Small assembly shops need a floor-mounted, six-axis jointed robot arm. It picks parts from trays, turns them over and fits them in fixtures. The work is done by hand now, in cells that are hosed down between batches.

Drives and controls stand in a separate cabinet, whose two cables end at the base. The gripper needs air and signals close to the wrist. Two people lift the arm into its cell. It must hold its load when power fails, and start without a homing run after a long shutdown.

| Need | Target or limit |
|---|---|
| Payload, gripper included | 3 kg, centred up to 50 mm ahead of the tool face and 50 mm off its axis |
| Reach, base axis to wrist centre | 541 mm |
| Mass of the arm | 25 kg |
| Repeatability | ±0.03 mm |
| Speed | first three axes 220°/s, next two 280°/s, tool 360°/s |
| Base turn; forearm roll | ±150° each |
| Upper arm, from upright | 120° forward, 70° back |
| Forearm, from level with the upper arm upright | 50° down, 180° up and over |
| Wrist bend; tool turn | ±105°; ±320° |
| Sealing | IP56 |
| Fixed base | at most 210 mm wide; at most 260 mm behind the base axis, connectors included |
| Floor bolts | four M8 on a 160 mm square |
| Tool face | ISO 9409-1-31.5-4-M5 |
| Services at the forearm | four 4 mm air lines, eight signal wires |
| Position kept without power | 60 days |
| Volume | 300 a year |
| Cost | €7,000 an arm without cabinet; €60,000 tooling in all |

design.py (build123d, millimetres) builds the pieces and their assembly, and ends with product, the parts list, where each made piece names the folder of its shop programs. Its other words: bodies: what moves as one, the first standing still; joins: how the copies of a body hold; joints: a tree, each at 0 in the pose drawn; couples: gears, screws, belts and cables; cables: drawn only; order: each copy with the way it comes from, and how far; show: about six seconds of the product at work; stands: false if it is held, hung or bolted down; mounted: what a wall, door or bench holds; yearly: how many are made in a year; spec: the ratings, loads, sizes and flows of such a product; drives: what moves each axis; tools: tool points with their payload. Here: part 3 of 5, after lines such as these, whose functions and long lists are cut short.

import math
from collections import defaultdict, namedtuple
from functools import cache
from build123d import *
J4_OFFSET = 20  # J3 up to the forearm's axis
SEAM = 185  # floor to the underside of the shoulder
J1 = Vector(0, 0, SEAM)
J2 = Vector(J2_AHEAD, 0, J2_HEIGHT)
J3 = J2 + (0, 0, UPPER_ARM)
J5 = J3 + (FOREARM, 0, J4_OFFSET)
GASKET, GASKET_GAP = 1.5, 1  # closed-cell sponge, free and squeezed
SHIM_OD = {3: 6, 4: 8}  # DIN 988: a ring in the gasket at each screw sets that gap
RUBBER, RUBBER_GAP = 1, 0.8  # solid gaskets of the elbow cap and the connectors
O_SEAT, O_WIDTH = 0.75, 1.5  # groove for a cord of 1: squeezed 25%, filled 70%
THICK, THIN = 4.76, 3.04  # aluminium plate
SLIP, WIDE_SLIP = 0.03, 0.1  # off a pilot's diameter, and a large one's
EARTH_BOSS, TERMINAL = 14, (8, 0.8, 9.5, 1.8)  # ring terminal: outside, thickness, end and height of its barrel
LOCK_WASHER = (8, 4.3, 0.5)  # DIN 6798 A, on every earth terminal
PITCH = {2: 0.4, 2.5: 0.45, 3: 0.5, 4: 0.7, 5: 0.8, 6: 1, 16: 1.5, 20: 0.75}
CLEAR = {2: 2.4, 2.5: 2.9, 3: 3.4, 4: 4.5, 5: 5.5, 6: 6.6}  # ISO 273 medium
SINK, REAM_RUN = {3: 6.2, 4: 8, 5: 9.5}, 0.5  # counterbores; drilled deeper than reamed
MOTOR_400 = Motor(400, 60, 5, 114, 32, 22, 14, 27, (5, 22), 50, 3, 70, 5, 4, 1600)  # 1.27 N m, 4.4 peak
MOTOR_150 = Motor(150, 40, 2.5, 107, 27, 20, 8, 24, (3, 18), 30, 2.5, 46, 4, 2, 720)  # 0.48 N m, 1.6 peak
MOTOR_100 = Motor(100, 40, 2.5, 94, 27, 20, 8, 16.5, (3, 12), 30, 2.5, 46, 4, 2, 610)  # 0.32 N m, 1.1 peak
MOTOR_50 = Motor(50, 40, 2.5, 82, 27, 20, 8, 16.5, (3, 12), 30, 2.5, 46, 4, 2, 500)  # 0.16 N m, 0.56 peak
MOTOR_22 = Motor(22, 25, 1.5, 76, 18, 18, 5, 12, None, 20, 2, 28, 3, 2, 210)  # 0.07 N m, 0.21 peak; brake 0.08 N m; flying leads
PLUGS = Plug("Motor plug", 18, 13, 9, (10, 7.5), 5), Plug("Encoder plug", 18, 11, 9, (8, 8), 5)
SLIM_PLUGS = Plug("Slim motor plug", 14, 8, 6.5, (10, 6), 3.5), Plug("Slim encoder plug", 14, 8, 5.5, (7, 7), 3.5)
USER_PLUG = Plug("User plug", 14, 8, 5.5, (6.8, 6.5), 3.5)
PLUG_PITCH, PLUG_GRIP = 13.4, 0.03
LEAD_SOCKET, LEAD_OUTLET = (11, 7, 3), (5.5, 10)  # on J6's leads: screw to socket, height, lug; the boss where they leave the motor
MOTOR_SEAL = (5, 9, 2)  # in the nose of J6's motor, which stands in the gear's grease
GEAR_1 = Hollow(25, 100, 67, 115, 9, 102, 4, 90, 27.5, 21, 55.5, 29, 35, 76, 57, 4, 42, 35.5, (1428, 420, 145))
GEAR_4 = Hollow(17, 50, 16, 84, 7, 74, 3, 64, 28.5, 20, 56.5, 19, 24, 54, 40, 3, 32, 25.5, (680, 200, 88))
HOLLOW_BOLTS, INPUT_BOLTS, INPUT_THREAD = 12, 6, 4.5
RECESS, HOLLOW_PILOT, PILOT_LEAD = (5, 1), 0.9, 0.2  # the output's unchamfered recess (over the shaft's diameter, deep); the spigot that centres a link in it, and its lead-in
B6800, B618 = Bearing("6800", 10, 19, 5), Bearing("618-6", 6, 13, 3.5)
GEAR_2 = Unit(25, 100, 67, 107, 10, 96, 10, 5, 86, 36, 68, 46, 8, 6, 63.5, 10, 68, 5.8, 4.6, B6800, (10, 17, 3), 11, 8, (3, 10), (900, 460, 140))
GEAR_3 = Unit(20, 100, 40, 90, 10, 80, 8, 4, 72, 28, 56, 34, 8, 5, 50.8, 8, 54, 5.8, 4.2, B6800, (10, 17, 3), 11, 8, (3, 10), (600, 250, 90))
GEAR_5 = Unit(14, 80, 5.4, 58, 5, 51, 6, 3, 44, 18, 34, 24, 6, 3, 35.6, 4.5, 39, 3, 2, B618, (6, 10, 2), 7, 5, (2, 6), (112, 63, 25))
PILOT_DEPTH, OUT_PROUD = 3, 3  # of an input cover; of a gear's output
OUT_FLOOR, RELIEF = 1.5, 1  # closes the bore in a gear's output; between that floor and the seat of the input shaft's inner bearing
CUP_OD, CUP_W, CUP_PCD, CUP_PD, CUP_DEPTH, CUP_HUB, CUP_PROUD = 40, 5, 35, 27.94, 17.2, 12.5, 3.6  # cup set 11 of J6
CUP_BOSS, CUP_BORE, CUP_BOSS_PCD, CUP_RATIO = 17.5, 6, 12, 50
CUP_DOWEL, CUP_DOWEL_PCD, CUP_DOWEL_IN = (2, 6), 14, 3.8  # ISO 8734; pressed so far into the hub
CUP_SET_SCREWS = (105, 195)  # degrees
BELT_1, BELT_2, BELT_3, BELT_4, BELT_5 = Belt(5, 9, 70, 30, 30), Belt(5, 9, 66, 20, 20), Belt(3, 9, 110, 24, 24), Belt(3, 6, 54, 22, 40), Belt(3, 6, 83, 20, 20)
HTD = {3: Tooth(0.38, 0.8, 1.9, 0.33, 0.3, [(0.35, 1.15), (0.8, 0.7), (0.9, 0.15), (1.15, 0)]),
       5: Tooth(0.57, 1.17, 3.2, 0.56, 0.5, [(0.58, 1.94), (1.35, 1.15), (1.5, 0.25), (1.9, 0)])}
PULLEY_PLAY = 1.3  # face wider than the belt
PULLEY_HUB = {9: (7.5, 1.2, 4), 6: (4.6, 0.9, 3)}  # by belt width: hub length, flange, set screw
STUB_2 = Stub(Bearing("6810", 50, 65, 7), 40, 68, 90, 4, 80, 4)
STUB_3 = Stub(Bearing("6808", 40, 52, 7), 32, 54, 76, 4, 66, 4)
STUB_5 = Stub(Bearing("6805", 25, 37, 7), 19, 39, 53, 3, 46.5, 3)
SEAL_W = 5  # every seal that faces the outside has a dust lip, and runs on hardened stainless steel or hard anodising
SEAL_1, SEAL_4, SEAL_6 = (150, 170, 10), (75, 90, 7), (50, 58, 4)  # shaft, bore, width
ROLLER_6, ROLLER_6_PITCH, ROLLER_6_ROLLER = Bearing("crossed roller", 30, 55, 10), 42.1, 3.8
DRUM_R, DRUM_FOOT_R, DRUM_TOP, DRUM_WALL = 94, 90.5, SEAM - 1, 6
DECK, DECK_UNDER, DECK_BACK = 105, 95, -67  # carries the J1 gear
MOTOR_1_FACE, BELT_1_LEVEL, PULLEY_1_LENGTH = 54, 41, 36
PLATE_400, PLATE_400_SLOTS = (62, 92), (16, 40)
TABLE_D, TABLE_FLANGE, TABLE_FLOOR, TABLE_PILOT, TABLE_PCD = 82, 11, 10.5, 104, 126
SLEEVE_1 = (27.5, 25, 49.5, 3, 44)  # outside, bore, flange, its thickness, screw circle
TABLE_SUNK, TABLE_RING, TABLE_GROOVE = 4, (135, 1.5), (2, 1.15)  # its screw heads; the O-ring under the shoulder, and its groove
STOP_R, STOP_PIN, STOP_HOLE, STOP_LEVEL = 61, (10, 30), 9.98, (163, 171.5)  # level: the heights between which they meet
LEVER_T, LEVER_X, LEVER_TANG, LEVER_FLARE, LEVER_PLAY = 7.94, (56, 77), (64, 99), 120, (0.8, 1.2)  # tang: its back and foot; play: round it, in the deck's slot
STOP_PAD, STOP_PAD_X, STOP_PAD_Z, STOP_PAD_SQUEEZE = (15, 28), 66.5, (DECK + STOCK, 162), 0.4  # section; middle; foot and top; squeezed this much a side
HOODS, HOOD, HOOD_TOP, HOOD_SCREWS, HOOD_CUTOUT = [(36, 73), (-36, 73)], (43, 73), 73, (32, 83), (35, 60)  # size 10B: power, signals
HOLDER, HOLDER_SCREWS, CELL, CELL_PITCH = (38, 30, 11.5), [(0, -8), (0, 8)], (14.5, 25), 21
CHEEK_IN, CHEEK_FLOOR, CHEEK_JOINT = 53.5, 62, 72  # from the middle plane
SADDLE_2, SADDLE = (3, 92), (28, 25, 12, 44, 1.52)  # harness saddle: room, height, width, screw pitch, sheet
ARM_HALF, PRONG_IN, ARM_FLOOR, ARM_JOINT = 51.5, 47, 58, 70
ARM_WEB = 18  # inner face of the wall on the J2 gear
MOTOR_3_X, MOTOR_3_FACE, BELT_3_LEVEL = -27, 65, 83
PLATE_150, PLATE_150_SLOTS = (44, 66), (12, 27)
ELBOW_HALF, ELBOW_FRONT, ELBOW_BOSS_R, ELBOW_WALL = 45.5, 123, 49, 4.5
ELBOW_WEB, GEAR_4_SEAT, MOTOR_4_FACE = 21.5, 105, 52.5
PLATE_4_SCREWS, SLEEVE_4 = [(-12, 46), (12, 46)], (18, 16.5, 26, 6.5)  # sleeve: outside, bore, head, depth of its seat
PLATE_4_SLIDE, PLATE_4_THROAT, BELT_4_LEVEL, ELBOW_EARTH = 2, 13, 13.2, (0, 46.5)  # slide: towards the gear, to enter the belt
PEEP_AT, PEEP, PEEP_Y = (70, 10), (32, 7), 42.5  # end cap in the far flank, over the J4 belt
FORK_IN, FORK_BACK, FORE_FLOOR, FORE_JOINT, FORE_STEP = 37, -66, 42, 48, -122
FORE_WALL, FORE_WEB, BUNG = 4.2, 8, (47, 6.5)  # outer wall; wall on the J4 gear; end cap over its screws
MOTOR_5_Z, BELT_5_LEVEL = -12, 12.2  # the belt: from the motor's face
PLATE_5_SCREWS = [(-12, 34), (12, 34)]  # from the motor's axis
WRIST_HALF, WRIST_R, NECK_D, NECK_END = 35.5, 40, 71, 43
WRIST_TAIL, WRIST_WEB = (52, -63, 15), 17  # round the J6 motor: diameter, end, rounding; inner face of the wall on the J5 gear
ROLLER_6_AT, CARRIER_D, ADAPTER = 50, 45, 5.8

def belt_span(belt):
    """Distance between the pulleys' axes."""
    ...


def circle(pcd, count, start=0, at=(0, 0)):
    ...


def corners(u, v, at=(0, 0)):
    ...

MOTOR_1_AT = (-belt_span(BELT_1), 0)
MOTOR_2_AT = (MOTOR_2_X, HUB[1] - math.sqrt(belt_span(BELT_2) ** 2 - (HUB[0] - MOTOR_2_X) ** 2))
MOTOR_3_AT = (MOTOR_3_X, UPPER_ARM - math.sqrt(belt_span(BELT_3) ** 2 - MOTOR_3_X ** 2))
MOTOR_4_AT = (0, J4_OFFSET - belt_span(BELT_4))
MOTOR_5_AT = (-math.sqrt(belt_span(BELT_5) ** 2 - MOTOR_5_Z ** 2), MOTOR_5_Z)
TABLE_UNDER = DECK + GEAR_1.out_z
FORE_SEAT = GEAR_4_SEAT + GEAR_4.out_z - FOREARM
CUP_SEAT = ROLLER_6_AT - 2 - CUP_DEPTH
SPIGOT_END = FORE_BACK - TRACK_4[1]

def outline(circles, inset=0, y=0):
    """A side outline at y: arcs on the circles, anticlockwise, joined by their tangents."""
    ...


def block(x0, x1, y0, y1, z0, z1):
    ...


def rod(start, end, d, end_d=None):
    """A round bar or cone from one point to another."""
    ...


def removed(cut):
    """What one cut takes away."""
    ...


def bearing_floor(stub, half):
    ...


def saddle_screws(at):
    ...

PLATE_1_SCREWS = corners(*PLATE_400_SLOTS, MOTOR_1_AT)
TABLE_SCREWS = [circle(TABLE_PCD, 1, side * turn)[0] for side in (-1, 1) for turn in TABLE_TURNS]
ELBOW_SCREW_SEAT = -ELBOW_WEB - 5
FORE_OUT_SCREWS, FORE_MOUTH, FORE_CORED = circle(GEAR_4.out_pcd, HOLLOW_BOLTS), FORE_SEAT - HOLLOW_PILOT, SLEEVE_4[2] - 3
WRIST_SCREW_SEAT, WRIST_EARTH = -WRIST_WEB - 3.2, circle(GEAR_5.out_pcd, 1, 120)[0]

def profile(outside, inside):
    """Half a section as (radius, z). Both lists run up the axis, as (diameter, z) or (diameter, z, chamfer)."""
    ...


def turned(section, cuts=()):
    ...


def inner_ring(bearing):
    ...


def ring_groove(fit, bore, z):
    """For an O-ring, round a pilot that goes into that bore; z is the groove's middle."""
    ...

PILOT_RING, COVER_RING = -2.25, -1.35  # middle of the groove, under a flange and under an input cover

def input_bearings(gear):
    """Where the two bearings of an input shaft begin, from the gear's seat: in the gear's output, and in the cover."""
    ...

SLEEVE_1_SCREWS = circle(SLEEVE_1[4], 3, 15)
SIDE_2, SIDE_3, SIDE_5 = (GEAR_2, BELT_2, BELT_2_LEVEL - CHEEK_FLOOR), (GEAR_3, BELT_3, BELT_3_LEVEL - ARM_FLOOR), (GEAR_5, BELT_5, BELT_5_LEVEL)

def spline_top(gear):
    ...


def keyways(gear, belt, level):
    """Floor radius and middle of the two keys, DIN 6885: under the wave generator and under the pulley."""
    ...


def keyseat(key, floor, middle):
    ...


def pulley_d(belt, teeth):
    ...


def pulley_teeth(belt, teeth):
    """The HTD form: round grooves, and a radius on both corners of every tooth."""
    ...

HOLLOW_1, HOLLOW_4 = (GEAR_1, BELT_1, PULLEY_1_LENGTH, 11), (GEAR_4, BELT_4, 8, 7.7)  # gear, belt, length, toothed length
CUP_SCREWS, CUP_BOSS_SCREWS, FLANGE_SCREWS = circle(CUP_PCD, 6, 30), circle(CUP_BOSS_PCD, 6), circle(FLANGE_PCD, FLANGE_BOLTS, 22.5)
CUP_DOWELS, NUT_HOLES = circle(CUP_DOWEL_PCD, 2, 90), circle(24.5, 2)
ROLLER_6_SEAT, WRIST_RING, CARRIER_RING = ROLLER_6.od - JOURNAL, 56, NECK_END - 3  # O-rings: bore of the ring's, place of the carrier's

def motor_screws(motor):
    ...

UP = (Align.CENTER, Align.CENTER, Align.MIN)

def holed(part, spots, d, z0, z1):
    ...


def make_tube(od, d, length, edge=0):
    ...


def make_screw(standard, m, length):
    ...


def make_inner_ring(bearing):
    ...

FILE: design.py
def make_outer_ring(bearing):
    return make_tube(bearing.od, inner_ring(bearing) + 0.5, bearing.w, 0.3)


@cache
def make_seal(d, od, w, dust):
    """Lip seal; z = 0 is its closed back, where the dust lip stands."""
    r, h = d / 2, (od - d) / 2
    back = [(0.16, 0.22), (0, 0.08), (0, 0), (0.16, 0)] if dust else [(0.16, 0)]
    return turned([(r + a * h, b * w) for a, b in [(0.95, 0), (1, 0.1), (1, 0.9), (0.95, 1), (0.72, 1), (0.72, 0.28), (0.35, 0.28), (0.35, 0.9), (0.18, 0.9), (0, 0.72), (0, 0.66), (0.16, 0.28), *back]])


@cache
def make_o_ring(d, cord):
    with BuildPart() as ring:
        Torus((d + cord) / 2, cord / 2)
    return ring.part


@cache
def make_key(w, length):
    with BuildPart() as key:
        with BuildSketch():
            SlotOverall(length, w)
        extrude(amount=w)
        chamfer(key.faces().sort_by(Axis.Z)[0].edges() + key.faces().sort_by(Axis.Z)[-1].edges(), 0.2)
    return key.part


def key_top(shaft, key):
    return shaft / 2 + 0.4 * key[0]


def hub_keyway(shaft, key):
    return block(0, key_top(shaft, key) + 0.2, -key[0] / 2, key[0] / 2, -30, 30)


@cache
def make_roller_ring(outer):
    """The rollers are drawn as one ridge on the inner ring; the outer ring is split."""
    p, h, w = ROLLER_6_PITCH / 2, ROLLER_6_ROLLER * 0.707, ROLLER_6.w
    c, r = w / 2, (ROLLER_6.od if outer else ROLLER_6.d) / 2
    if outer:
        return turned([(p + 0.25, 0), (r - 0.5, 0), (r, 0.5), (r, c - 0.2), (r - 0.4, c - 0.2), (r - 0.4, c + 0.2), (r, c + 0.2), (r, w - 0.5), (r - 0.5, w),
                       (p + 0.25, w), (p + 0.25, c + h), (p + 0.25 + h, c), (p + 0.25, c - h)])
    return turned([(r + 0.5, 0), (p - 0.25, 0), (p - 0.25, c - h), (p, c - h), (p + h, c), (p, c + h), (p - 0.25, c + h), (p - 0.25, w), (r + 0.5, w), (r, w - 0.5), (r, 0.5)])


def rotor_d(motor):
    return round(0.48 * motor.frame)


def motor_case(motor, z0, z1, frame, corner):
    with BuildPart() as case:
        with BuildSketch(Plane.XY.offset(z0)) as square:
            Rectangle(frame, frame)
            chamfer(square.vertices(), corner)
            Circle(motor.shaft / 2 + 0.2, mode=Mode.SUBTRACT)
        extrude(amount=z1 - z0)
    return case.part


def stator_length(motor):
    return motor.length - motor.brake - motor.encoder


@cache
def make_motor(motor):
    """The flange's face is z = 0, the shaft points up."""
    with BuildPart() as stator:
        add([motor_case(motor, -8, 0, motor.frame, motor.corner), motor_case(motor, -stator_length(motor), -8, motor.frame, 0.18 * motor.frame)])
        add(Pos(0, 0, -1) * make_tube(motor.pilot - SLIP, motor.shaft + 0.4, motor.pilot_h + 1, 0.3))
        add(rod((0, 0, -9), (0, 0, 3 - stator_length(motor)), rotor_d(motor) + 1), mode=Mode.SUBTRACT)
        if motor == MOTOR_22:
            add(rod((0, 0, motor.pilot_h - MOTOR_SEAL[2]), (0, 0, motor.pilot_h), MOTOR_SEAL[1]), mode=Mode.SUBTRACT)
    return holed(stator.part, motor_screws(motor), motor.screw, -8, 1)


def motor_key(motor):
    """Floor radius and middle of the key in its shaft."""
    w, length = motor.key
    return motor.shaft / 2 - 0.6 * w, motor.shaft_l - 1 - length / 2


@cache
def make_rotor(motor):
    end = 8 - motor.length
    with BuildPart() as rotor:
        add(rod((0, 0, end), (0, 0, motor.shaft_l), motor.shaft - 0.01))
        add(rod((0, 0, -10), (0, 0, 4 - stator_length(motor)), rotor_d(motor)))
        add(rod((0, 0, end), (0, 0, end + 2), 0.55 * motor.frame))  # code disc
        add(rod((0, 0, -stator_length(motor) - 4), (0, 0, -stator_length(motor) - 8), 0.7 * motor.frame))  # brake disc
        if motor.key:
            add(removed(keyseat(motor.key, *motor_key(motor))), mode=Mode.SUBTRACT)
        else:
            add(block(motor.shaft / 2 - 0.5, 20, -9, 9, motor.pilot_h, 40), mode=Mode.SUBTRACT)  # flat for a set screw
    return rotor.part


@cache
def make_brake(motor):
    top = -stator_length(motor)
    with BuildPart() as brake:
        add(motor_case(motor, top - motor.brake, top, motor.frame, 0.2 * motor.frame))
        add(rod((0, 0, top - 3.7), (0, 0, top - 8.3), 0.7 * motor.frame + 2), mode=Mode.SUBTRACT)
    return brake.part


def plug_seats(motor):
    """On the tail's side: z points out of each socket, x towards the shaft's end."""
    return [Plane((motor.frame / 2, side * PLUG_PITCH / 2, motor.encoder / 2 - motor.length), x_dir=(0, 0, 1), z_dir=(1, 0, 0)).location for side in (-1, 1)]


def plugs_of(motor):
    return SLIM_PLUGS if motor in (MOTOR_50, MOTOR_22) else PLUGS


def plug_nose(plug, grow=0):
    """Oblong with a key for power and brake, round with two flats for the encoder."""
    length, width = (size + grow for size in plug.nose)
    with BuildPart() as nose:
        with BuildSketch() as section:
            if length > width:
                Rectangle(length, width)
                chamfer(section.vertices().group_by(Axis.X)[-1], 1.5)
            else:
                Circle(width / 2)
                Rectangle(length - 0.8, 2 * width, mode=Mode.INTERSECT)
        extrude(amount=-plug.depth)
    return nose.part


@cache
def make_encoder(motor):
    """The tail cap, with a socket for each plug; on the smallest motor, with the outlet of its leads."""
    end = -motor.length
    with BuildPart() as encoder:
        add(motor_case(motor, end, end + motor.encoder, motor.frame, 0.2 * motor.frame))
        add(rod((0, 0, end), (0, 0, end + 3), motor.shaft + 1))
        add(rod((0, 0, end + 6), (0, 0, end + 12), 0.55 * motor.frame + 3), mode=Mode.SUBTRACT)
        if motor.key:
            add([at * plug_nose(plug) for at, plug in zip(plug_seats(motor), plugs_of(motor))], mode=Mode.SUBTRACT)
        else:
            add(block(motor.frame / 2 - 1, motor.frame / 2 + LEAD_OUTLET[0], -LEAD_OUTLET[1] / 2, LEAD_OUTLET[1] / 2, end + 10, end + motor.encoder - 1))
    return encoder.part


@cache
def make_plug(plug):
    with BuildPart() as body:
        Box(plug.length, plug.width, plug.height, align=UP)
        fillet(body.edges().filter_by(Axis.X).group_by(Axis.Z)[-1], 3)
        add(plug_nose(plug, PLUG_GRIP))
    return body.part


LEAD_PLUG_SEAT = Pos(LEAD_SOCKET[0], 0, LEAD_SOCKET[1]) * Rot(0, 0, 180)


@cache
def make_lead_socket(plug):
    """Ends a flying lead, and passes the J5 stub; the screw in its lug is at the origin."""
    reach, height, lug = LEAD_SOCKET
    with BuildPart() as socket:
        half = plug.width / 2 + 0.5
        add([block(-4, reach, -half, half, 0, lug), block(reach - plug.length / 2, reach + plug.length / 2, -half, half, 0, height)])
        add(LEAD_PLUG_SEAT * plug_nose(plug), mode=Mode.SUBTRACT)
        Hole(CLEAR[3] / 2)
    return socket.part


def input_end(gear):
    return gear.out_z + 1 - gear.length


@cache
def make_hollow_housing(gear):
    """z = 0 is the seat of its flange; the output looks up."""
    section = profile([(gear.body, -gear.depth, 0.8), (gear.body, 0), (gear.od, 0), (gear.od, gear.flange), (gear.body, gear.flange), (gear.body, gear.out_z - 1, 0.8)],
                      [(gear.shaft + 0.9, -gear.depth), (gear.shaft + 0.9, 2), (gear.out_d + 0.9, 2), (gear.out_d + 0.9, gear.out_z - 1)])
    return holed(turned(section), circle(gear.pcd, HOLLOW_BOLTS), gear.bolt + 0.5, 0, gear.flange)


@cache
def make_hollow_output(gear):
    top, floor, recess = gear.out_z, gear.out_z - RECESS[1], gear.shaft + RECESS[0]
    section = profile([(gear.out_d, 2.3, 0.5), (gear.out_d, top, 0.5)], [(gear.shaft + 0.9, 2.3), (gear.shaft + 0.9, floor), (recess, floor), (recess, top)])
    return holed(turned(section), circle(gear.out_pcd, HOLLOW_BOLTS), gear.out_bolt, top - 1.5 * gear.out_bolt, top)


@cache
def make_hollow_input(gear):
    low, neck, top = input_end(gear), -gear.depth - 0.4, gear.out_z + 1
    section = profile([(gear.in_d - SLIP, low), (gear.in_d - SLIP, neck), (gear.shaft, neck), (gear.shaft, top, 0.5)], [(gear.bore, low), (gear.bore, top)])
    return holed(turned(section), circle(gear.in_pcd, INPUT_BOLTS), 3, low, low + INPUT_THREAD)


@cache
def make_unit_case(gear):
    """Circular spline and outer race; z = 0 is the seat of its flange, the output looks down."""
    end, race, top = OUT_PROUD - gear.reach, -gear.reach / 2 - 0.2, spline_top(gear)
    section = profile([(gear.body - 0.02, end, 0.6), *ring_groove(gear.body - 0.02, gear.body, PILOT_RING), (gear.body - 0.02, 0), (gear.od, 0), (gear.od, gear.flange, 0.4)],
                      [(gear.out_d + 0.4, end), (gear.out_d + 0.4, race), (gear.pitch_d + 2, race), (gear.pitch_d + 2, top - gear.spline), (gear.pitch_d + 0.2, top - gear.spline),
                       (gear.pitch_d + 0.2, top), (gear.pilot, top), (gear.pilot, gear.flange, 0.3)])
    return holed(turned(section), circle(gear.pcd, gear.bolts, 180 / gear.bolts), CLEAR[gear.bolt], 0, gear.flange)


def output_ring(gear):
    """Bore of the O-ring in a unit's output face, outside its screws."""
    return gear.out_d - 4.5


def unit_thread(gear):
    return 1.5 * gear.out_bolt + 2.5


@cache
def make_unit_output(gear):
    """Inner race and flexspline; a blind bore takes the input shaft's inner bearing from the cup's side."""
    face, cup, top, b, low = -gear.reach, -gear.reach / 2, spline_top(gear), gear.bearing, input_bearings(gear)[0]
    section = profile([*((output_ring(gear) + 1 + side * O_WIDTH, face + deep) for side, deep in ((-1, 0), (-1, O_SEAT), (1, O_SEAT), (1, 0))),
                       (gear.out_d - SLIP, face, 0.4), (gear.out_d - SLIP, cup - 0.5), (gear.pitch_d * 0.6, cup - 0.5), (gear.pitch_d * 0.6, cup + 0.3), (gear.pitch_d - 0.2, cup + 0.3), (gear.pitch_d - 0.2, top)],
                      [(0, face), (0, low - RELIEF), (b.od - 3, low - RELIEF), (b.od - 3, low), (b.od, low), (b.od, low + b.w + 0.5), (b.od + 1, low + b.w + 1.5),
                       (b.od + 1, cup + 1.1), (gear.pitch_d - 1.8, cup + 1.1), (gear.pitch_d - 1.8, top)])
    return holed(turned(section), circle(gear.out_pcd, gear.out_bolts, 180 / gear.out_bolts), gear.out_bolt, face, face + unit_thread(gear))


@cache
def make_unit_generator(gear):
    top = spline_top(gear)
    with BuildPart() as cam:
        add(turned(profile([(gear.seat + 8, top - gear.key[1] - 1), (gear.seat + 8, top - gear.spline + 0.3), (gear.pitch_d - 2.2, top - gear.spline + 0.3), (gear.pitch_d - 2.2, top)],
                           [(gear.seat, top - gear.key[1] - 1), (gear.seat, top)])))
        add(Pos(0, 0, top - 1.5) * make_tube(0.86 * gear.pitch_d, 0.76 * gear.pitch_d, 2), mode=Mode.SUBTRACT)  # between the races of the flexible bearing
        add(hub_keyway(gear.seat, gear.key), mode=Mode.SUBTRACT)
    return cam.part


@cache
def make_circular_spline():
    """Cup set 11: z = 0 is the spline's seat, the cup hangs below."""
    return holed(make_tube(CUP_OD - 0.02, CUP_PD + 0.06, CUP_W, 0.4), CUP_SCREWS, CLEAR[2.5], 0, CUP_W)


CUP_BOSS_T = 2.35


@cache
def make_flexspline():
    d, low = CUP_PD - 0.2, -CUP_DEPTH
    section = profile([(CUP_BOSS, low), (CUP_BOSS, low + 0.2), (d - 0.3, low + 0.2, 1.1), (d - 0.3, -0.3), (d, 0), (d, CUP_W)],
                      [(CUP_BORE, low), (CUP_BORE, low + CUP_BOSS_T), (CUP_BOSS, low + CUP_BOSS_T), (CUP_BOSS, low + 0.6), (d - 1, low + 0.6, 0.9), (d - 1, CUP_W)])
    return holed(holed(turned(section), CUP_BOSS_SCREWS, CLEAR[3], low, low + CUP_BOSS_T), CUP_DOWELS, CUP_DOWEL[0], low, low + CUP_BOSS_T)


@cache
def make_wave_generator():
    top = CUP_W + CUP_PROUD
    with BuildPart() as cam:
        add(turned(profile([(0.95 * CUP_PD, 0), (0.95 * CUP_PD, CUP_W - 0.3), (CUP_HUB, CUP_W - 0.3), (CUP_HUB, top)], [(MOTOR_22.shaft, 0), (MOTOR_22.shaft, top)])))
        add([rod((0, 0, top - CUP_PROUD / 2), (x, y, top - CUP_PROUD / 2), 2) for x, y in ((CUP_HUB, 0), (0, CUP_HUB))], mode=Mode.SUBTRACT)
    return cam.part


def belt_point(belt, s, h):
    """s along the loop, clockwise from the top of the motor's pulley (at the origin), and h outside the pitch line."""
    span, (r1, r2) = belt_span(belt), [n * belt.pitch / math.tau for n in (belt.motor, belt.gear)]
    a = math.asin((r1 - r2) / span)
    run, wrap = span * math.cos(a), r2 * (math.pi - 2 * a)
    if s < run:
        return (r1 + h) * math.sin(a) + s * math.cos(a), (r1 + h) * math.cos(a) - s * math.sin(a)
    if s < run + wrap:
        t = math.pi / 2 - a - (s - run) / r2
        return span + (r2 + h) * math.cos(t), (r2 + h) * math.sin(t)
    if s < 2 * run + wrap:
        return span + (r2 + h) * math.sin(a) - (s - run - wrap) * math.cos(a), -(r2 + h) * math.cos(a) - (s - run - wrap) * math.sin(a)
    t = a - math.pi / 2 - (s - 2 * run - wrap) / r1
    return (r1 + h) * math.cos(t), (r1 + h) * math.sin(t)


def belt_phases(belt):
    """Where a tooth lies on the motor's pulley and on the gear's, in degrees."""
    teeth = [belt_point(belt, (k + 0.5) * belt.pitch, 0) for k in range(belt.teeth)]
    (x1, y1), (x2, y2) = min(teeth), max(teeth)
    return math.degrees(math.atan2(y1, x1)), math.degrees(math.atan2(y2, x2 - belt_span(belt)))


@cache
def make_belt(belt):
    form, span = HTD[belt.pitch], belt_span(belt)
    flank = [(u, -form.land - depth) for u, depth in form.flank]
    inside = [belt_point(belt, (k + 0.5) * belt.pitch + u, h) for k in range(belt.teeth) for u, h in [(-u, h) for u, h in flank[::-1]] + flank]
    r1, r2 = [n * belt.pitch / math.tau + form.back for n in (belt.motor, belt.gear)]
    with BuildPart() as piece:
        back = Rot(-90, 0, 0) * outline([(0, 0, r1), (span, 0, r2)])
        extrude(Face(back, [Wire.make_polygon(inside)]), amount=belt.width / 2, both=True)
    return piece.part


def pulley_hub(belt, motor):
    """Diameter of a motor pulley's hub; thread and level of its set screws."""
    hub, flange, m = PULLEY_HUB[belt.width]
    return round(2 * (key_top(motor.shaft, motor.key) + m + 1)), m, -(belt.width + PULLEY_PLAY) / 2 - flange - hub / 2


def keyed_pulley(belt, teeth, shaft, key, m, level, more=()):
    """z = 0 in the belt's middle; one set screw bears on the key, the other on the shaft."""
    with BuildPart() as pulley:
        extrude(pulley_teeth(belt, teeth), amount=(belt.width + PULLEY_PLAY) / 2, both=True)
        if more:
            add(more)
        add([rod((0, 0, -30), (0, 0, 30), shaft), hub_keyway(shaft, key)], mode=Mode.SUBTRACT)
        add([rod((key_top(shaft, key), 0, level), (40, 0, level), m), rod((0, 0, level), (0, 40, level), m)], mode=Mode.SUBTRACT)
    return pulley.part


@cache
def make_motor_pulley(belt, motor, flanges):
    """The hub lies below, with the first flange."""
    (hub, flange, _), half, rim = PULLEY_HUB[belt.width], (belt.width + PULLEY_PLAY) / 2, pulley_d(belt, belt.motor) + 4
    boss, m, level = pulley_hub(belt, motor)
    rims = [rod((0, 0, side * half), (0, 0, side * (half + flange)), rim) for side in (-1, 1)[:flanges]]
    return keyed_pulley(belt, belt.motor, motor.shaft, motor.key, m, level, [*rims, rod((0, 0, -half - flange), (0, 0, -half - flange - hub), boss)])


@cache
def make_gear_pulley(belt, gear):
    return keyed_pulley(belt, belt.gear, gear.end, gear.key, 3, 0)


HOUSING_FLANGE, HOUSING_TOP, INSERT = 5, 27, (34, 57, 10)
INSERT_NOSE, INSERT_SCREWS = (30, 44, 16), [(0, -25), (0, 25)]  # the insert comes out of its housing from behind, with the harness on it
HOOD_PANEL = (56, 43, 65, 0.8)  # sunk in each side: length, from, to, depth
HOOD_PEG = (13.5, 47, 5)  # from the middle, height, diameter; a stirrup hooks over each


def coding_pin(side, d):
    return rod((side * 13, 24, HOUSING_TOP), (side * 13, 24, HOUSING_TOP + 2 * d), d)


@cache
def make_connector_gasket():
    with BuildPart() as piece:
        with BuildSketch():
            RectangleRounded(HOOD[0], HOOD[1] + 20, 4)
            RectangleRounded(*HOOD_CUTOUT, 3, mode=Mode.SUBTRACT)
            with GridLocations(*HOOD_SCREWS, 2, 2):
                Circle(CLEAR[4] / 2, mode=Mode.SUBTRACT)
        extrude(amount=RUBBER)
    return piece.part


@cache
def make_connector_housing(code):
    """Bulkhead housing, size 10B, with its coding pin and two locking stirrups; z = 0 on the panel."""
    throat, catch = HOOD_PEG[0] + HOOD_PEG[2] / 2 + 0.5, HOOD_PEG[1] + HOOD_PEG[2] / 2
    hook = [(throat, 43), (throat, catch), (10, catch), (10, catch + 3), (throat + 3, catch + 3)]
    with BuildPart() as housing:
        with BuildSketch():
            RectangleRounded(HOOD[0], HOOD[1] + 20, 4)
            with GridLocations(*HOOD_SCREWS, 2, 2):
                Circle(CLEAR[4] / 2, mode=Mode.SUBTRACT)
        extrude(amount=HOUSING_FLANGE)
        with BuildSketch():
            RectangleRounded(*HOOD, 5)
        extrude(amount=HOUSING_TOP)
        with BuildSketch():
            RectangleRounded(INSERT_NOSE[0] + 0.4, INSERT_NOSE[1] + 0.4, 3)
        extrude(amount=INSERT_NOSE[2] + 0.2, mode=Mode.SUBTRACT)
        add(coding_pin(code, 4))
        for end in (-1, 1):
            for side in (-1, 1):
                with BuildSketch(Plane.YZ.offset(side * HOOD[0] / 2)):
                    with BuildLine():
                        Polyline(*[(end * y, z) for y, z in [(9, 13), (9, 37), *hook, (23, 41), (37, 34), (50, 21), (58, 16), (56, 10), (42, 13), (30, 8), (15, 8)]], close=True)
                    make_face()
                extrude(amount=1.5, dir=(side, 0, 0))
                add(rod((side * HOOD[0] / 2, end * 20, 14), (side * (HOOD[0] / 2 + 3), end * 20, 14), 6))
            add(rod((-HOOD[0] / 2, end * 52, 14.5), (HOOD[0] / 2, end * 52, 14.5), 6))
    return holed(housing.part, INSERT_SCREWS, 3, 0, 8)


@cache
def make_connector_insert():
    with BuildPart() as insert:
        with BuildSketch():
            RectangleRounded(*INSERT[:2], 3)
        extrude(amount=-INSERT[2])
        with BuildSketch():
            RectangleRounded(*INSERT_NOSE[:2], 3)
        extrude(amount=INSERT_NOSE[2])
    return holed(insert.part, INSERT_SCREWS, CLEAR[3], -INSERT[2], 0)


@cache
def make_connector_hood(code):
    with BuildPart() as hood:
        with BuildSketch(Plane.XY.offset(HOUSING_TOP)):
            RectangleRounded(*HOOD, 5)
        extrude(amount=HOOD_TOP - HOUSING_TOP)
        fillet(hood.edges().group_by(Axis.Z)[-1], 2.5)
        length, low, high, depth = HOOD_PANEL
        add([block(side * (HOOD[0] / 2 - depth), side * HOOD[0], -length / 2, length / 2, low, high) for side in (-1, 1)], mode=Mode.SUBTRACT)
        y, z, d = HOOD_PEG
        add([rod((side * (HOOD[0] / 2 - 1), end * y, z), (side * (HOOD[0] / 2 + 3), end * y, z), d) for side in (-1, 1) for end in (-1, 1)])
        add(Pos(0, 0, HOOD_TOP - 1) * make_tube(32, 18, 13, 1))  # gland
        add(coding_pin(code, 4.3), mode=Mode.SUBTRACT)
    return hood.part


USER_SOCKET = (21, 19, 19, 10)  # flange, cap, height, tail
USER_SEAT = Pos(0, 0, -USER_SOCKET[3]) * Rot(180, 0, 0)


@cache
def make_user_socket():
    """M12 socket under its screw cap; an M16 thread holds it in the panel, and the user's lead plugs into its tail."""
    flange, cap, height, tail = USER_SOCKET
    with BuildPart() as socket:
        add(turned(profile([(12, -tail), (12, -5), (16, -5), (16, 0), (flange, 0), (flange, 3), (cap - 3, 3), (cap - 3, 4), (cap, 4), (cap, height, 1)], [(0, -tail), (0, height)])))
        add(USER_SEAT * plug_nose(USER_PLUG), mode=Mode.SUBTRACT)
    return socket.part


BARB = 11


@cache
def make_air_union():
    with BuildPart() as union:
        add(turned(profile([(2.3, -BARB, 0.2), (2.3, -5), (5, -5), (5, 0), (6, 0), (6, 5.5), (7.6, 5.5), (7.6, 7, 0.3)], [(1.5, -BARB), (1.5, 1), (4, 1), (4, 7)])))
        with BuildSketch():
            RegularPolygon(4, 6, major_radius=False)
            Circle(2.5, mode=Mode.SUBTRACT)
        extrude(amount=4.5)
    return union.part


@cache
def make_terminal():
    """The wire leaves along x."""
    d, t, end, height = TERMINAL
    with BuildPart() as terminal:
        with BuildSketch():
            Circle(d / 2)
            Rectangle(end, 2.5, align=(Align.MIN, Align.CENTER))
            Circle(2.15, mode=Mode.SUBTRACT)
        extrude(amount=t)
        add(rod((d / 2 + 0.6, 0, height), (end, 0, height), 3.4))
    return terminal.part


@cache
def make_nut():
    with BuildPart() as nut:
        with BuildSketch():
            RegularPolygon(3.5, 6, major_radius=False)
            Circle(2, mode=Mode.SUBTRACT)
        extrude(amount=3.2)
    return nut.part


TIE_MOUNT = (10, 15, 7, 2)  # length, width, height, floor


@cache
def make_tie_mount():
    length, width, height, floor = TIE_MOUNT
    with BuildPart() as mount:
        Box(length, width, height, align=UP)
        add(block(-2.6, 2.6, -width, width, height - 3, height - 1.2), mode=Mode.SUBTRACT)  # slot for the tie
        add([rod((0, 0, 0), (0, 0, floor), CLEAR[4]), rod((0, 0, floor), (0, 0, height), SINK[4])], mode=Mode.SUBTRACT)
    return mount.part


STANDOFF = (7, 45, 6, 8)  # M4: across flats, length, stud, depth of the thread


@cache
def make_standoff():
    flats, length, stud, depth = STANDOFF
    with BuildPart() as standoff:
        with BuildSketch():
            RegularPolygon(flats / 2, 6, major_radius=False)
        extrude(amount=length)
        add(rod((0, 0, -stud), (0, 0, 0), 4))
        add(rod((0, 0, length - depth), (0, 0, length), 4), mode=Mode.SUBTRACT)
    return standoff.part


LEAD_LEVEL, SIGNAL_LEAD, TIE = MOTOR_22.frame / 2 + LEAD_OUTLET[0] / 2, 3.6, (2.5, 1, 4.5, 3.5)  # tie: width, thickness, head, its height


@cache
def make_lead_tie():
    """Drawn closed round J6's motor and its two leads, which lie along z on the +x side."""
    width, t, head, high = TIE
    half, flat, out = MOTOR_22.frame / 2, 0.3 * MOTOR_22.frame, LEAD_LEVEL + SIGNAL_LEAD / 2
    side = [(-half, flat), (-flat, half), (flat, half), (half, flat), (out, SIGNAL_LEAD)]
    with BuildPart() as tie:
        with BuildSketch():
            loop = Polygon(*[(x, -y) for x, y in side], *side[::-1], align=None)
            offset(amount=t)
            add(loop, mode=Mode.SUBTRACT)
        extrude(amount=width / 2, both=True)
        add(block(-head / 2, head / 2, half, half + t + high, -head / 2, head / 2))
    return tie.part


CELL_SPOTS = [(side * CELL_PITCH / 2, -CELL[1] / 2, 1.2 + CELL[0] / 2) for side in (-1, 1)]


@cache
def make_battery_holder():
    with BuildPart() as holder:
        Box(*HOLDER, align=UP)
        add([rod(at, Vector(at) + (0, CELL[1], 0), CELL[0]) for at in CELL_SPOTS], mode=Mode.SUBTRACT)
    return holed(holed(holder.part, HOLDER_SCREWS, CLEAR[3], 0, 2), HOLDER_SCREWS, 5.8, 2, HOLDER[2])


# ================================================================ how it goes together
PIECES, SHAPES, PLACES, BODIES, JOINS, ORDER, COUPLES, DRIVEN, EARTHS = {}, {}, defaultdict(list), defaultdict(list), [], [], [], {}, defaultdict(list)
STEPS = [ORDER]
X, Y, Z = Vector(1, 0, 0), Vector(0, 1, 0), Vector(0, 0, 1)
BLUE, BLACK, BRIGHT, DARK = "#1f64b8 paint", "#2e3032 paint", "aluminium", "blackened steel"
CAST, BAR, SHEET, STEEL, STAINLESS = "aluminium A356", "aluminium 6061-T6", "aluminium 5052-H32", "steel C45", "stainless steel 420"
SPONGE = "foam"  # closed-cell silicone sponge; the castings are heat treated to T6 at the foundry


def frame(origin, z, x=None):
    return Plane(origin, x_dir=x, z_dir=z).location


def up(at):
    return Plane(at).z_dir


def place(name, body, *spots):
    """Adds copies of a piece to a body, and gives their names."""
    names = [f"{name}-{len(PLACES[name]) + k + 1}" for k in range(len(spots))]
    PLACES[name] += spots
    BODIES[body] += names
    return names


def made(name, material, finish, body, *spots, **more):
    PIECES[name] = {"folder": name.lower().replace(" ", "_"), "material": material, "finish": finish, **more}
    return place(name, body, *spots)


def bought(name, shape, entry, body, *spots):
    PIECES[name], SHAPES[name] = entry, shape
    return place(name, body, *spots)


def unit(name, material, finish, grams, threads=()):
    return {"bought": name, "material": material, "finish": finish, "grams": grams, **({"threads": list(threads)} if threads else {})}


def thread(m, start, end, male=False):
    return {"male": male, "d": m, "pitch": PITCH[m], "from": list(start), "to": list(end)}


def threads(m, spots, z0, z1):
    return [thread(m, (x, y, z0), (x, y, z1)) for x, y in spots]


def put(names, way, travel=120):
    STEPS[-1].append({"put": list(names), "from": [round(v, 5) for v in way], "travel": travel} if STEPS[-1] else {"put": list(names)})
    return names


def guide(names, *moves):
    """Put in round a corner; the moves lead from its place outward."""
    STEPS[-1].append({"put": list(names), "path": [[round(v, 3) for v in move] for move in moves]})
    return names


def wind(names):
    # in an open bay, an endless belt goes over the plain pulley while its motor plate is slack, and is then tensioned
    STEPS[-1].append({"put": names, "in_place": "wound"})


def begin():
    """What follows is built aside."""
    STEPS.append([])


def finish(name, way, travel):
    steps = STEPS.pop()
    STEPS[-1].append({"group": name, "steps": steps})
    put(["@" + name], way, travel)


def press(a, b):
    # bought pins, keys, seals and end caps are drawn without their own oversize, and plugs without their latch
    JOINS.append([a[0], b[0], "press"])


def screws(standard, m, length, body, at, spots, level=0, travel=None, finish=None):
    """Screws whose heads bear at that level of the frame."""
    # class 12.9 at the gears; all are set with anaerobic locker, which also seals the through threads and isn't drawn
    name = {"ISO4762": "Bright screw" if finish else "Cap screw", "ISO7380": "Cover screw" if finish else "Button screw", "ISO4026": "Set screw"}[standard] + f" M{m}x{length}"
    entry = {"bought": f"{standard} M{m}x{length}", **({"finish": finish} if finish else {})}
    return put(bought(name, lambda: make_screw(standard, m, length), entry, body, *[at * Pos(x, y, level) for x, y in spots]), up(at), travel or length + 30)


def cap(m, length, *more, **words):
    return screws("ISO4762", m, length, *more, **words)


def button(m, length, *more, **words):
    return screws("ISO7380", m, length, *more, **words)


def set_screws(m, length, radii, body, at):
    """One on the shaft's key or flat, one at right angles."""
    for way, radius in zip((X, Y), radii):
        screws("ISO4026", m, length, body, at * frame(way * (radius + length), way), [(0, 0)])


def side_threads(m, radii, outside, level):
    return [thread(m, way * radius + Z * level, way * outside + Z * level) for way, radius in zip((X, Y), radii)]


def key(size, floor, middle, body, at, shaft):
    w, length = size
    entry = unit(f"parallel key DIN6885 A {w} x {w} x {length}, steel C45", STEEL, "bright steel", round(w * w * length / 135, 1))
    press(put(bought(f"Key {w}x{w}x{length}", lambda: make_key(w, length), entry, body, at * frame((floor, 0, middle), X, Z)), Plane(at).x_dir, 6), shaft)


def bearing(size, at, outer_body, inner_body):
    sizes = f"{size.d} x {size.od} x {size.w}"
    name = {B618: "open deep groove ball bearing 618/6 C3", B6800: "open deep groove ball bearing 6800 C3"}.get(size, f"sealed thin section ball bearing {size.name}-2RS")
    grams = {B618: 2.2, B6800: 5.6}.get(size, size.d)
    entry = lambda share: unit(f"{name}, {sizes}", "bearing steel", "ground steel", round(share * grams, 1)) if size != STUB_5.bearing else {"bought": f"BEARING {size.name}"}
    return (bought(f"Bearing {size.name} outer ring", lambda: make_outer_ring(size), entry(0.55), outer_body, at),
            bought(f"Bearing {size.name} inner ring", lambda: make_inner_ring(size), entry(0.34), inner_body, at))


def seal(size, body, at, housing, way, dust=True):
    name, kind = "%g x %g x %g" % size, ("AS" if size[2] > 4 else "SD") + " with dust lip" if dust else "G"
    entry = unit(f"rotary shaft seal {name}, type {kind}, nbr", "rubber NBR", "black rubber", round(size[0] * (size[1] - size[0]) * size[2] / 260, 1))
    press(put(bought(f"Shaft seal {size[0]}x{size[1]}", lambda: make_seal(*size, dust), entry, body, at), way), housing)


def o_ring(d, body, at, way, cord=1, travel=10):
    name = f"{d:g}x{cord:g}"
    put(bought(f"O ring {name}", lambda: make_o_ring(d, cord), {"bought": f"ORING {name}"}, body, at), way, travel)


def sponge(name, finish, body, joint, flat, spots, m):
    """A gasket on a joint face, and the rings that the screws clamp through."""
    put(made(f"{name} gasket", SPONGE, finish, body, flat), up(joint), 60)
    entry = unit(f"shim ring {m} x {SHIM_OD[m]} x {GASKET_GAP}, stainless steel, DIN 988", "stainless steel", "stainless steel", round(m * m / 55, 2))
    put(bought(f"Shim ring {m}x{SHIM_OD[m]}", lambda: make_tube(SHIM_OD[m], m + 0.1, GASKET_GAP), entry, body, *[joint * Pos(*p) for p in spots]), up(joint), 20)

def servo(axis, motor, body, at, rotor_at):
    """A servo motor with its brake and encoder."""
    name = f"AC servo motor {motor.watts} W, frame {motor.frame}, 24 V brake, 17 bit absolute encoder"
    w, g = f"{motor.watts} W", motor.grams
    stator = bought(f"Motor stator {w}", lambda: make_motor(motor), unit(name, "aluminium", "black paint", 0.5 * g, threads(motor.screw, motor_screws(motor), 0, -8)), body, at)
    rotor = bought(f"Motor rotor {w}", lambda: make_rotor(motor), unit(name, "steel", "bright steel", 0.19 * g), f"{axis} rotor", rotor_at)
    brake = bought(f"Motor brake {w}", lambda: make_brake(motor), unit(name, "steel", "grey steel", 0.22 * g), body, at)
    encoder = bought(f"Motor encoder {w}", lambda: make_encoder(motor), unit(name, "PBT", "#a82820 plastic", 0.08 * g), body, at)
    put(stator + rotor + brake + encoder, up(at))
    DRIVEN[axis] = {"by": stator + rotor, "motor": at, "brake": brake,
                    "sockets": [(plug, body, at * seat, encoder) for plug, seat in zip(plugs_of(motor), plug_seats(motor))]}
    return rotor


PLUG_ENTRIES = {plug: unit(f"keyed angled {name}", "PA66", f"{colour} plastic", grams) for plug, (name, colour, grams) in zip((*PLUGS, *SLIM_PLUGS, USER_PLUG), [
    ("power plug, 6 ways, 400 V, 10 A", "black", 3), ("encoder plug, round, 6 ways and screen, 30 V, 1 A", "green", 2.5),
    ("power plug, slim, 6 ways at 3 mm, 400 V, 5 A", "black", 1.5), ("encoder plug, slim, round, 6 ways and screen, 30 V, 1 A", "green", 1.2), ("signal plug, slim, 8 ways, 30 V, 2 A", "grey", 1.2)])}


def plug_in(sockets, *moves):
    """Each plug is lifted out of its socket, and then taken out by these moves."""
    for plug, body, at, socket in sockets[::-1]:
        press(guide(bought(plug.name, lambda plug=plug: make_plug(plug), PLUG_ENTRIES[plug], body, at), up(at) * (plug.depth + 0.5), *moves), socket)


def terminal(link, body, at, turn, *moves):
    """One earth conductor under its own lock washer; gives the height of both."""
    seat, (od, d, t), moves = at * Rot(0, 0, turn), LOCK_WASHER, moves or [up(at) * 30]
    EARTHS[link].append((body, seat))
    guide(bought("Earth terminal", make_terminal, unit("ring terminal M4, 1.5 mm2", "copper, tinned", "tin", 0.7), body, seat), *moves)
    entry = unit(f"serrated lock washer M4, DIN 6798 A, {d} x {od} x {t}", "spring steel", "zinc steel", 0.14)
    guide(bought("Lock washer", lambda: make_tube(od, d, t), entry, body, seat * Pos(0, 0, TERMINAL[1])), *moves)
    return TERMINAL[1] + t


def earth_stud(link, plate, at, thickness, length, turn):
    """Clinched into a plate of the base from outside; z = 0 is the plate's inside."""
    shape = lambda: turned(profile([(4, 0), (4, length, 0.48)], [(0, 0), (0, length)]))
    press(put(bought("Earth stud" if length == 10 else "Long earth stud", shape, {"bought": f"STUD M4x{length}"}, "base", at * Pos(0, 0, -thickness)), -up(at), 20), plate)
    put(bought("Earth nut", make_nut, {"bought": "ISO4032 M4"}, "base", at * Pos(0, 0, terminal(link, "base", at, turn))), up(at), 20)


def tie_mount(body, at, length, travel):
    """The bundle runs along x."""
    put(bought("Tie mount", make_tie_mount, unit("cable tie mount, screw fixing M4, nylon", "PA66", "white plastic", 0.8), body, at), up(at), travel)
    button(4, length, body, at, [(0, 0)], TIE_MOUNT[3], travel=travel)


def belt_frames(belt, motor_at, gear_axis, level):
    """Frames in the belt's middle plane: of the belt, and of both pulleys with a groove on x."""
    start, normal = (motor_at * Pos(0, 0, level)).position, up(motor_at)
    way = gear_axis - start
    at = frame(start, normal, way - normal * way.dot(normal))
    first, second = belt_phases(belt)
    return at, at * Rot(0, 0, first), at * Pos(belt_span(belt), 0, 0) * Rot(0, 0, second)


def belt_motor(axis, motor, belt, body, at, level, frames, plate, thickness, hub_out=False, flanges=2):
    """Built aside: motor, slotted plate and keyed pulley."""
    begin()
    spun = frames[1] * Pos(0, 0, -level)
    key(motor.key, *motor_key(motor), f"{axis} rotor", spun, servo(axis, motor, body, at, spun))
    put(made(plate, SHEET, BRIGHT, body, at), up(at), 60)
    (button if motor.screw == 5 else cap)(motor.screw, 10 if motor.screw == 4 else 12, body, at, motor_screws(motor), thickness)
    seat, (boss, m, z), radii = frames[1] * Rot(180 * hub_out, 0, 0), pulley_hub(belt, motor), (key_top(motor.shaft, motor.key), motor.shaft / 2)
    name = f"timing pulley HTD {belt.pitch}M, {belt.motor} teeth, {belt.width} mm belt, {'flanged' if flanges > 1 else 'one flange'}, hub {boss}, bore {motor.shaft} with keyway"
    entry = unit(name, "aluminium 6061", "aluminium", round(pulley_d(belt, belt.motor) ** 2 / 32 + boss ** 2 / 130), side_threads(m, radii, boss / 2, z))
    DRIVEN[axis]["pulley"] = put(bought(f"{axis} motor pulley", lambda: make_motor_pulley(belt, motor, flanges), entry, f"{axis} rotor", seat), up(at), 50)
    set_screws(m, m + 1, radii, f"{axis} rotor", seat * Pos(0, 0, z))


def timing_belt(axis, belt, body, frames):
    name = f"timing belt HTD {belt.pitch}M, {belt.width} wide, endless, {belt.pitch * belt.teeth} long, {belt.teeth} teeth"
    return bought(f"{axis} belt", lambda: make_belt(belt), {**unit(name, "rubber", "black rubber", round(belt.pitch ** 2 * belt.teeth * belt.width / 1400, 1)), "flexible": True}, body, frames[0])


def couple(axis, gear, pulley, meshing):
    COUPLES.append({"follows": f"{axis} input", "drive": axis, "ratio": -gear.ratio, "between": meshing, "unit": True})
    COUPLES.append({"follows": f"{axis} rotor", "drive": f"{axis} input", "between": DRIVEN[axis]["pulley"] + pulley, "belt": f"{axis} belt-1"})


def hollow_gear(axis, parts, body, link, at, frames):
    """Built aside: a hollow strain wave unit with the pulley on its input."""
    gear, _, length, _ = parts
    name = f"strain wave reducer, hollow unit {gear.size}, {gear.ratio} to 1, {gear.torque} N m, bore {gear.bore}"
    spun, low = frame(at.position, up(at), Plane(frames[2]).x_dir), input_end(gear)
    begin()
    housing = bought(f"{axis} gear housing", lambda: make_hollow_housing(gear), unit(name, "alloy steel", "grey steel", gear.grams[0]), body, at)
    output = bought(f"{axis} gear output", lambda: make_hollow_output(gear),
                    unit(name, "bearing steel", "bright steel", gear.grams[1], threads(gear.out_bolt, circle(gear.out_pcd, HOLLOW_BOLTS), gear.out_z, gear.out_z - 1.5 * gear.out_bolt)), link, at)
    shaft = bought(f"{axis} gear input", lambda: make_hollow_input(gear), unit(name, "alloy steel", "bright steel", gear.grams[2], threads(3, circle(gear.in_pcd, INPUT_BOLTS), low, low + INPUT_THREAD)), f"{axis} input", spun)
    put(housing + output + shaft, up(at))
    pulley = put(made(f"{axis} pulley", BAR, BRIGHT, f"{axis} input", spun * Pos(0, 0, low)), -up(at), 30)
    cap(3, length + 4, f"{axis} input", spun * Rot(180, 0, 0), circle(gear.in_pcd, INPUT_BOLTS), length - low)
    finish(f"{axis} gear", up(at), 160)
    return pulley, shaft + output


def side_joint(axis, side, stub, body, link, casting, centre, floor, half, screw_seat, lengths, frames, inside=lambda: None):
    """A link between two cheeks: the gear and its input in the near one, bearing, seal and hollow stub in the far one; `inside` goes in before the bearing."""
    gear, belt, level = side
    near, far = frame(centre - Y * floor, -Y, X), frame(centre, Y, X)
    spun, turning = frames[2] * Pos(0, 0, -level), f"{axis} input"
    name = f"strain wave reducer, cup unit {gear.size} with crossed roller bearing, {gear.ratio} to 1, {gear.torque} N m"
    outputs = circle(gear.out_pcd, gear.out_bolts, 180 / gear.out_bolts)
    begin()
    case = bought(f"{axis} gear circular spline", lambda: make_unit_case(gear), unit(name, "alloy steel", "grey steel", gear.grams[0]), body, near)
    output = bought(f"{axis} gear flexspline", lambda: make_unit_output(gear),
                    unit(name, "bearing steel", "bright steel", gear.grams[1], threads(gear.out_bolt, outputs, -gear.reach, unit_thread(gear) - gear.reach)), link, near)
    put(case + output, -Y)
    o_ring(gear.body - 2 * O_SEAT, body, near * Pos(0, 0, PILOT_RING), Y, travel=40)
    o_ring(output_ring(gear), link, near * Pos(0, 0, O_SEAT / 2 - gear.reach), Y)
    finish(f"{axis} gear", -Y, 100)
    cap(gear.out_bolt, lengths[0], link, far, outputs, screw_seat, travel=140)
    inside()
    outer, inner = bearing(stub.bearing, far * Pos(0, 0, bearing_floor(stub, half)), link, body)
    put(outer + inner, Y, 60)
    press(outer, casting)
    seal((stub.bearing.d, stub.bearing.od, SEAL_W), link, far * Pos(0, 0, half - 0.5) * Rot(180, 0, 0), casting, Y)
    begin()
    press(inner, put(made(f"{axis} stub", STAINLESS, "stainless steel", body, far * Pos(0, 0, floor)), Y))
    o_ring(stub.pilot - 2 * O_SEAT, body, far * Pos(0, 0, floor + PILOT_RING), -Y, travel=30)
    finish(f"{axis} stub", Y, 60)
    cap(stub.screw, 12 if stub.screw == 4 else 8, body, far, circle(stub.pcd, 4, 45), floor + stub.flange)
    begin()
    shaft = put(made(f"{axis} input shaft", STEEL, "ground steel", turning, spun), -Y)
    keys = keyways(*side)
    key(gear.key, *keys[0], turning, spun, shaft)
    generator = put(bought(f"{axis} gear wave generator", lambda: make_unit_generator(gear), unit(name, "bearing steel", "bright steel", gear.grams[2]), turning, spun), Y, 50)
    press(shaft, generator)
    for height, holder, way in zip(input_bearings(gear), (link, body), (Y, -Y)):  # each is pressed on by its inner ring, and then slides into its bore
        outer, inner = bearing(gear.bearing, near * Pos(0, 0, height), holder, turning)
        put(outer + inner, way, 40)
        press(shaft, inner)
    finish(f"{axis} input shaft", -Y, 70)
    begin()
    cover = put(made(f"{axis} input cover", BAR, BRIGHT, body, near * Pos(0, 0, gear.flange)), -Y)
    o_ring(gear.pilot - 2 * O_SEAT, body, near * Pos(0, 0, gear.flange + COVER_RING), Y)
    finish(f"{axis} input cover", -Y, 50)
    (button if gear.bolt == 3 else cap)(gear.bolt, lengths[1], body, near, circle(gear.pcd, gear.bolts, 180 / gear.bolts), gear.flange + gear.cover - gear.sunk)
    seal(gear.seal, body, near * Pos(0, 0, gear.flange + gear.cover) * Rot(180, 0, 0), cover, -Y, dust=False)
    key(gear.key, *keys[1], turning, spun, shaft)
    d, radii = pulley_d(belt, belt.gear), (key_top(gear.end, gear.key), gear.end / 2)
    name = f"timing pulley HTD {belt.pitch}M, {belt.gear} teeth, {belt.width} mm belt, no hub or flanges, bore {gear.end} with keyway"
    entry = unit(name, "aluminium 6061", "aluminium", round(d * d * belt.width / 520), side_threads(3, radii, d / 2 - belt.pitch / 2, 0))
    pulley = put(bought(f"{axis} pulley", lambda: make_gear_pulley(belt, gear), entry, turning, frames[2]), -Y, 30)  # slides on to the shaft's shoulder
    set_screws(3, 4, radii, turning, frames[2])
    return pulley, generator + output


def side_covers(name, body, at, joint, spots, m, length, seat_y):
    """Gasket, cover and screws on both sides."""
    for side, hand in ((1, "Left"), (-1, "Right")):
        outward, holes = at * frame((0, 0, 0), Y * side, X), [(x, -side * z) for x, z in spots]
        sponge(name, "#17467f rubber", body, outward * Pos(0, 0, joint), at * frame(Y * (side * (joint + GASKET_GAP / 2) + GASKET / 2), -Y, X), holes, m)
        if name == "Forearm":
            put(made("Forearm cover", CAST, BLUE, body, at * Rot(90 - 90 * side, 0, 0)), Y * side, 60)
        else:
            put(made(f"{hand} {name.lower()} cover", CAST, BLUE, body, at), Y * side, 60)
        button(m, length, body, outward, holes, seat_y, finish=BLUE)


def user_ports(body, at, socket, turn, unions):
    """Gives the seat of the user's lead."""
    entry = unit("circular connector M12 A, 8 pins, panel, front mount, plug-in tail, 30 V, 2 A, IP67, with O-ring and screw cap", "brass, nickel plated", "#6b6660 paint", 28, [thread(16, (0, 0, 0), (0, 0, -5), True)])
    seat = at * Pos(*socket) * Rot(0, 0, turn)
    port = put(bought("User socket", make_user_socket, entry, body, seat), up(at), 30)
    entry = unit("push-in pneumatic bulkhead union M5, 4 mm tube, barbed inside for 3 mm, 10 bar, with sealing ring", "brass, nickel plated", "#6b6660 paint", 3, [thread(5, (0, 0, 0), (0, 0, -5), True)])
    put(bought("Air union", make_air_union, entry, body, *[at * Pos(*p) for p in unions]), up(at), 30)
    return USER_PLUG, body, seat * USER_SEAT, port


def end_cap(name, size, body, at, housing, travel):
    entry = unit("rubber-covered end cap %g x %g" % size, "rubber NBR", BLUE, round(size[0] ** 2 / 160))
    press(put(bought(name, lambda: make_tube(size[0], 0, size[1], 0.5), entry, body, at), up(at), travel), housing)


def saddle(body, centre, at, floor):
    seat = frame(centre + (at[0], floor, at[1]), Y, X)
    put(made("Harness saddle", SHEET, BRIGHT, body, seat), Y, 50)
    cap(3, 6, body, seat, saddle_screws((0, 0)), SADDLE[4])


# ---- J1: gear on the deck, turntable, shoulder, then the motor from below
ABOVE, BELOW = Location(), frame((0, 0, 0), -Z, X)
base = put(made("Base", CAST, BLACK, "base", ABOVE), Z)
motor_at = frame((*MOTOR_1_AT, MOTOR_1_FACE), -Z, Y)
frames = belt_frames(BELT_1, motor_at, J1, MOTOR_1_FACE - BELT_1_LEVEL)
pulley, meshing = hollow_gear("J1", HOLLOW_1, "base", "shoulder", Pos(0, 0, DECK), frames)
cap(4, 16, "base", ABOVE, circle(GEAR_1.pcd, HOLLOW_BOLTS), DECK + GEAR_1.flange, travel=120)
begin()
lever = put(made("Stop lever", "wear steel 450 HB", "zinc steel", "base", frame(Y * LEVER_T / 2, -Y, X)), Z)
for side in (-1, 1):
    pad = put(made("Stop pad", "TPU", "#d8b030 plastic", "base", Pos(STOP_PAD_X, side * (LEVER_T + STOP_PAD[1]) / 2, STOP_PAD_Z[0])), Y * side, 20)  # 95 Shore A
    JOINS += [[pad[0], other[0], "glue"] for other in (lever, base)]  # polyurethane adhesive, on the face towards the lever and under the foot only
finish("J1 stop", Z, 100)
seal(SEAL_1, "base", Pos(0, 0, DRUM_TOP) * Rot(180, 0, 0), base, Z)
begin()
table = put(made("Turntable", BAR, "grey anodised aluminium", "shoulder", Pos(0, 0, TABLE_UNDER)), Z)
entry = unit("hardened dowel pin %g m6 x %g, steel, ISO 8734" % STOP_PIN, "bearing steel", "ground steel", 18.4)
press(put(bought("Stop pin", lambda: make_tube(STOP_PIN[0], 0, STOP_PIN[1], 0.5), entry, "shoulder", Pos(-STOP_R, 0, STOP_LEVEL[0])), Z, 30), table)
finish("turntable", Z, 120)
cap(4, 16, "shoulder", ABOVE, circle(GEAR_1.out_pcd, HOLLOW_BOLTS), TABLE_UNDER + TABLE_FLOOR, travel=100)
put(made("J1 sleeve", "acetal (POM)", "white plastic", "shoulder", Pos(0, 0, TABLE_UNDER + TABLE_FLOOR)), Z, 180)
cap(3, 10, "shoulder", ABOVE, SLEEVE_1_SCREWS, TABLE_UNDER + TABLE_FLOOR + SLEEVE_1[3], travel=100)
o_ring(TABLE_RING[0], "shoulder", Pos(0, 0, SEAM - TABLE_GROOVE[1] / 2), Z, TABLE_RING[1])
put(made("Shoulder", CAST, BLUE, "shoulder", Pos(J1)), Z, 40)
cap(5, 16, "shoulder", BELOW, TABLE_SCREWS, TABLE_FLANGE - TABLE_SUNK - SEAM, travel=220)
belt_motor("J1", MOTOR_400, BELT_1, "base", motor_at, MOTOR_1_FACE - BELT_1_LEVEL, frames, "Large motor plate", THICK, hub_out=True)
finish("J1 motor", -Z, 200)
cap(5, 12, "base", BELOW, PLATE_1_SCREWS, THICK - MOTOR_1_FACE, travel=90)
wind(timing_belt("J1", BELT_1, "base", frames))
couple("J1", GEAR_1, pulley, meshing)

# ---- J2: the upper arm between the cheeks; its motor lies across the shoulder
arm = put(made("Upper arm", CAST, BLUE, "upper arm", Pos(J2)), Z, 150)
motor_at = frame(J1 + (MOTOR_2_AT[0], -CHEEK_FLOOR, MOTOR_2_AT[1]), -Y, -X)
frames = belt_frames(BELT_2, motor_at, J2, SIDE_2[2])
pulley, meshing = side_joint("J2", SIDE_2, STUB_2, "shoulder", "upper arm", arm, J2, CHEEK_FLOOR, ARM_HALF, -ARM_WEB, (16, 20), frames)
belt_motor("J2", MOTOR_400, BELT_2, "shoulder", motor_at, SIDE_2[2], frames, "Large motor plate", THICK)
finish("J2 motor", -Y, 160)
cap(5, 12, "shoulder", motor_at, corners(*PLATE_400_SLOTS[::-1]), THICK)
wind(timing_belt("J2", BELT_2, "shoulder", frames))
couple("J2", GEAR_2, pulley, meshing)

# ---- J3: the elbow between the prongs; its motor lies across the upper arm
elbow = put(made("Elbow", CAST, BLUE, "elbow", Pos(J3)), Z, 130)
motor_at = frame(J2 + (MOTOR_3_AT[0], -MOTOR_3_FACE, MOTOR_3_AT[1]), -Y, X)
frames = belt_frames(BELT_3, motor_at, J3, BELT_3_LEVEL - MOTOR_3_FACE)
pulley, meshing = side_joint("J3", SIDE_3, STUB_3, "upper arm", "elbow", elbow, J3, ARM_FLOOR, ELBOW_HALF, ELBOW_SCREW_SEAT, (12, 20), frames)
belt_motor("J3", MOTOR_150, BELT_3, "upper arm", motor_at, BELT_3_LEVEL - MOTOR_3_FACE, frames, "J3 motor plate", THIN)
finish("J3 motor", -Y, 150)
cap(4, 10, "upper arm", motor_at, corners(*PLATE_150_SLOTS[::-1]), THIN)
wind(timing_belt("J3", BELT_3, "upper arm", frames))
couple("J3", GEAR_3, pulley, meshing)

# ---- J4: the hollow gear from the front; from behind the belt, then the motor, whose open pulley slides into it; then the forearm
ROLL = frame(J3 + Z * J4_OFFSET, X, Y)
motor_at = frame(J3 + (MOTOR_4_FACE, *MOTOR_4_AT), X, Z)
frames = belt_frames(BELT_4, motor_at, ROLL.position, BELT_4_LEVEL)
pulley, meshing = hollow_gear("J4", HOLLOW_4, "elbow", "forearm", ROLL * Pos(0, 0, GEAR_4_SEAT), frames)
cap(3, 12, "elbow", ROLL, circle(GEAR_4.pcd, HOLLOW_BOLTS), GEAR_4_SEAT + GEAR_4.flange)
put(timing_belt("J4", BELT_4, "elbow", frames), -X, 130)
belt_motor("J4", MOTOR_100, BELT_4, "elbow", motor_at, BELT_4_LEVEL, frames, "J4 motor plate", THICK, flanges=1)
finish("J4 motor", -X, 160)
cap(3, 10, "elbow", frame(J3, -X, -Y), PLATE_4_SCREWS, -MOTOR_4_FACE, travel=130)
couple("J4", GEAR_4, pulley, meshing)
end_cap("Belt cap", PEEP, "elbow", frame(J3 + (PEEP_AT[0], PEEP_Y - PEEP[1], PEEP_AT[1]), Y), elbow, 30)  # after the belt's mesh and tension are checked
seal(SEAL_4, "elbow", ROLL * Pos(0, 0, ELBOW_FRONT) * Rot(180, 0, 0), elbow, X)
AHEAD = frame(J5, X, Y)
begin()
fore = put(made("Forearm", CAST, BLUE, "forearm", Pos(J5)), X)
press(put(made("J4 sleeve", BAR, BRIGHT, "forearm", AHEAD * Pos(0, 0, FORE_SEAT)), -X, 30), fore)
press(put(made("J4 seal track", STAINLESS, "stainless steel", "forearm", AHEAD * Pos(0, 0, SPIGOT_END)), -X, 20), fore)
finish("forearm with its sleeve", X, 100)
cap(3, 12, "forearm", AHEAD, FORE_OUT_SCREWS, FORE_SEAT + FORE_WEB, travel=190)
end_cap("End cap", BUNG, "forearm", AHEAD * Pos(0, 0, FORK_BACK - BUNG[1]), fore, 130)

# ---- J5: the wrist between the prongs; its motor lies across the forearm
wrist = put(made("Wrist", CAST, BLUE, "wrist", Pos(J5)), X, 120)
seat_at = frame(J5 + (WRIST_EARTH[0], -WRIST_WEB, WRIST_EARTH[1]), Y, Z)
earth_wrist = lambda: button(4, 6, "wrist", seat_at, [(0, 0)], terminal("wrist", "wrist", seat_at, 0, Y * 4, (6, 0, -12), Y * 90), travel=100)
motor_at = frame(J5 + (MOTOR_5_AT[0], -FORE_FLOOR, MOTOR_5_AT[1]), -Y, Z)
frames = belt_frames(BELT_5, motor_at, J5, BELT_5_LEVEL)
pulley, meshing = side_joint("J5", SIDE_5, STUB_5, "forearm", "wrist", wrist, J5, FORE_FLOOR, WRIST_HALF, WRIST_SCREW_SEAT, (8, 10), frames, earth_wrist)
belt_motor("J5", MOTOR_50, BELT_5, "forearm", motor_at, BELT_5_LEVEL, frames, "J5 motor plate", THIN)
finish("J5 motor", -Y, 120)
cap(3, 8, "forearm", motor_at, [(z, x) for x, z in PLATE_5_SCREWS], THIN)
wind(timing_belt("J5", BELT_5, "forearm", frames))
couple("J5", GEAR_5, pulley, meshing)

# ---- J6: carrier, circular spline and motor go into the neck as one, leads first; then ring, bearing, hub and flexspline
BEHIND = frame(J5, -X, Y)
cup_at, spun = BEHIND * Pos(0, 0, -CUP_SEAT), BEHIND * Rot(0, 0, -CUP_SET_SCREWS[1])
roller, cup_set = "crossed roller bearing 30 x 55 x 10, split outer ring, 8.36 kN", "strain wave reducer, cup component set 11, boss for six M3 screws and two dowels, 50 to 1, 3.5 N m"
begin()
put(made("J6 gear carrier", BAR, "#1f64b8 anodised aluminium", "wrist", AHEAD), X)
o_ring(CARRIER_D - 2 * O_SEAT, "wrist", AHEAD * Pos(0, 0, CARRIER_RING), -X, travel=30)
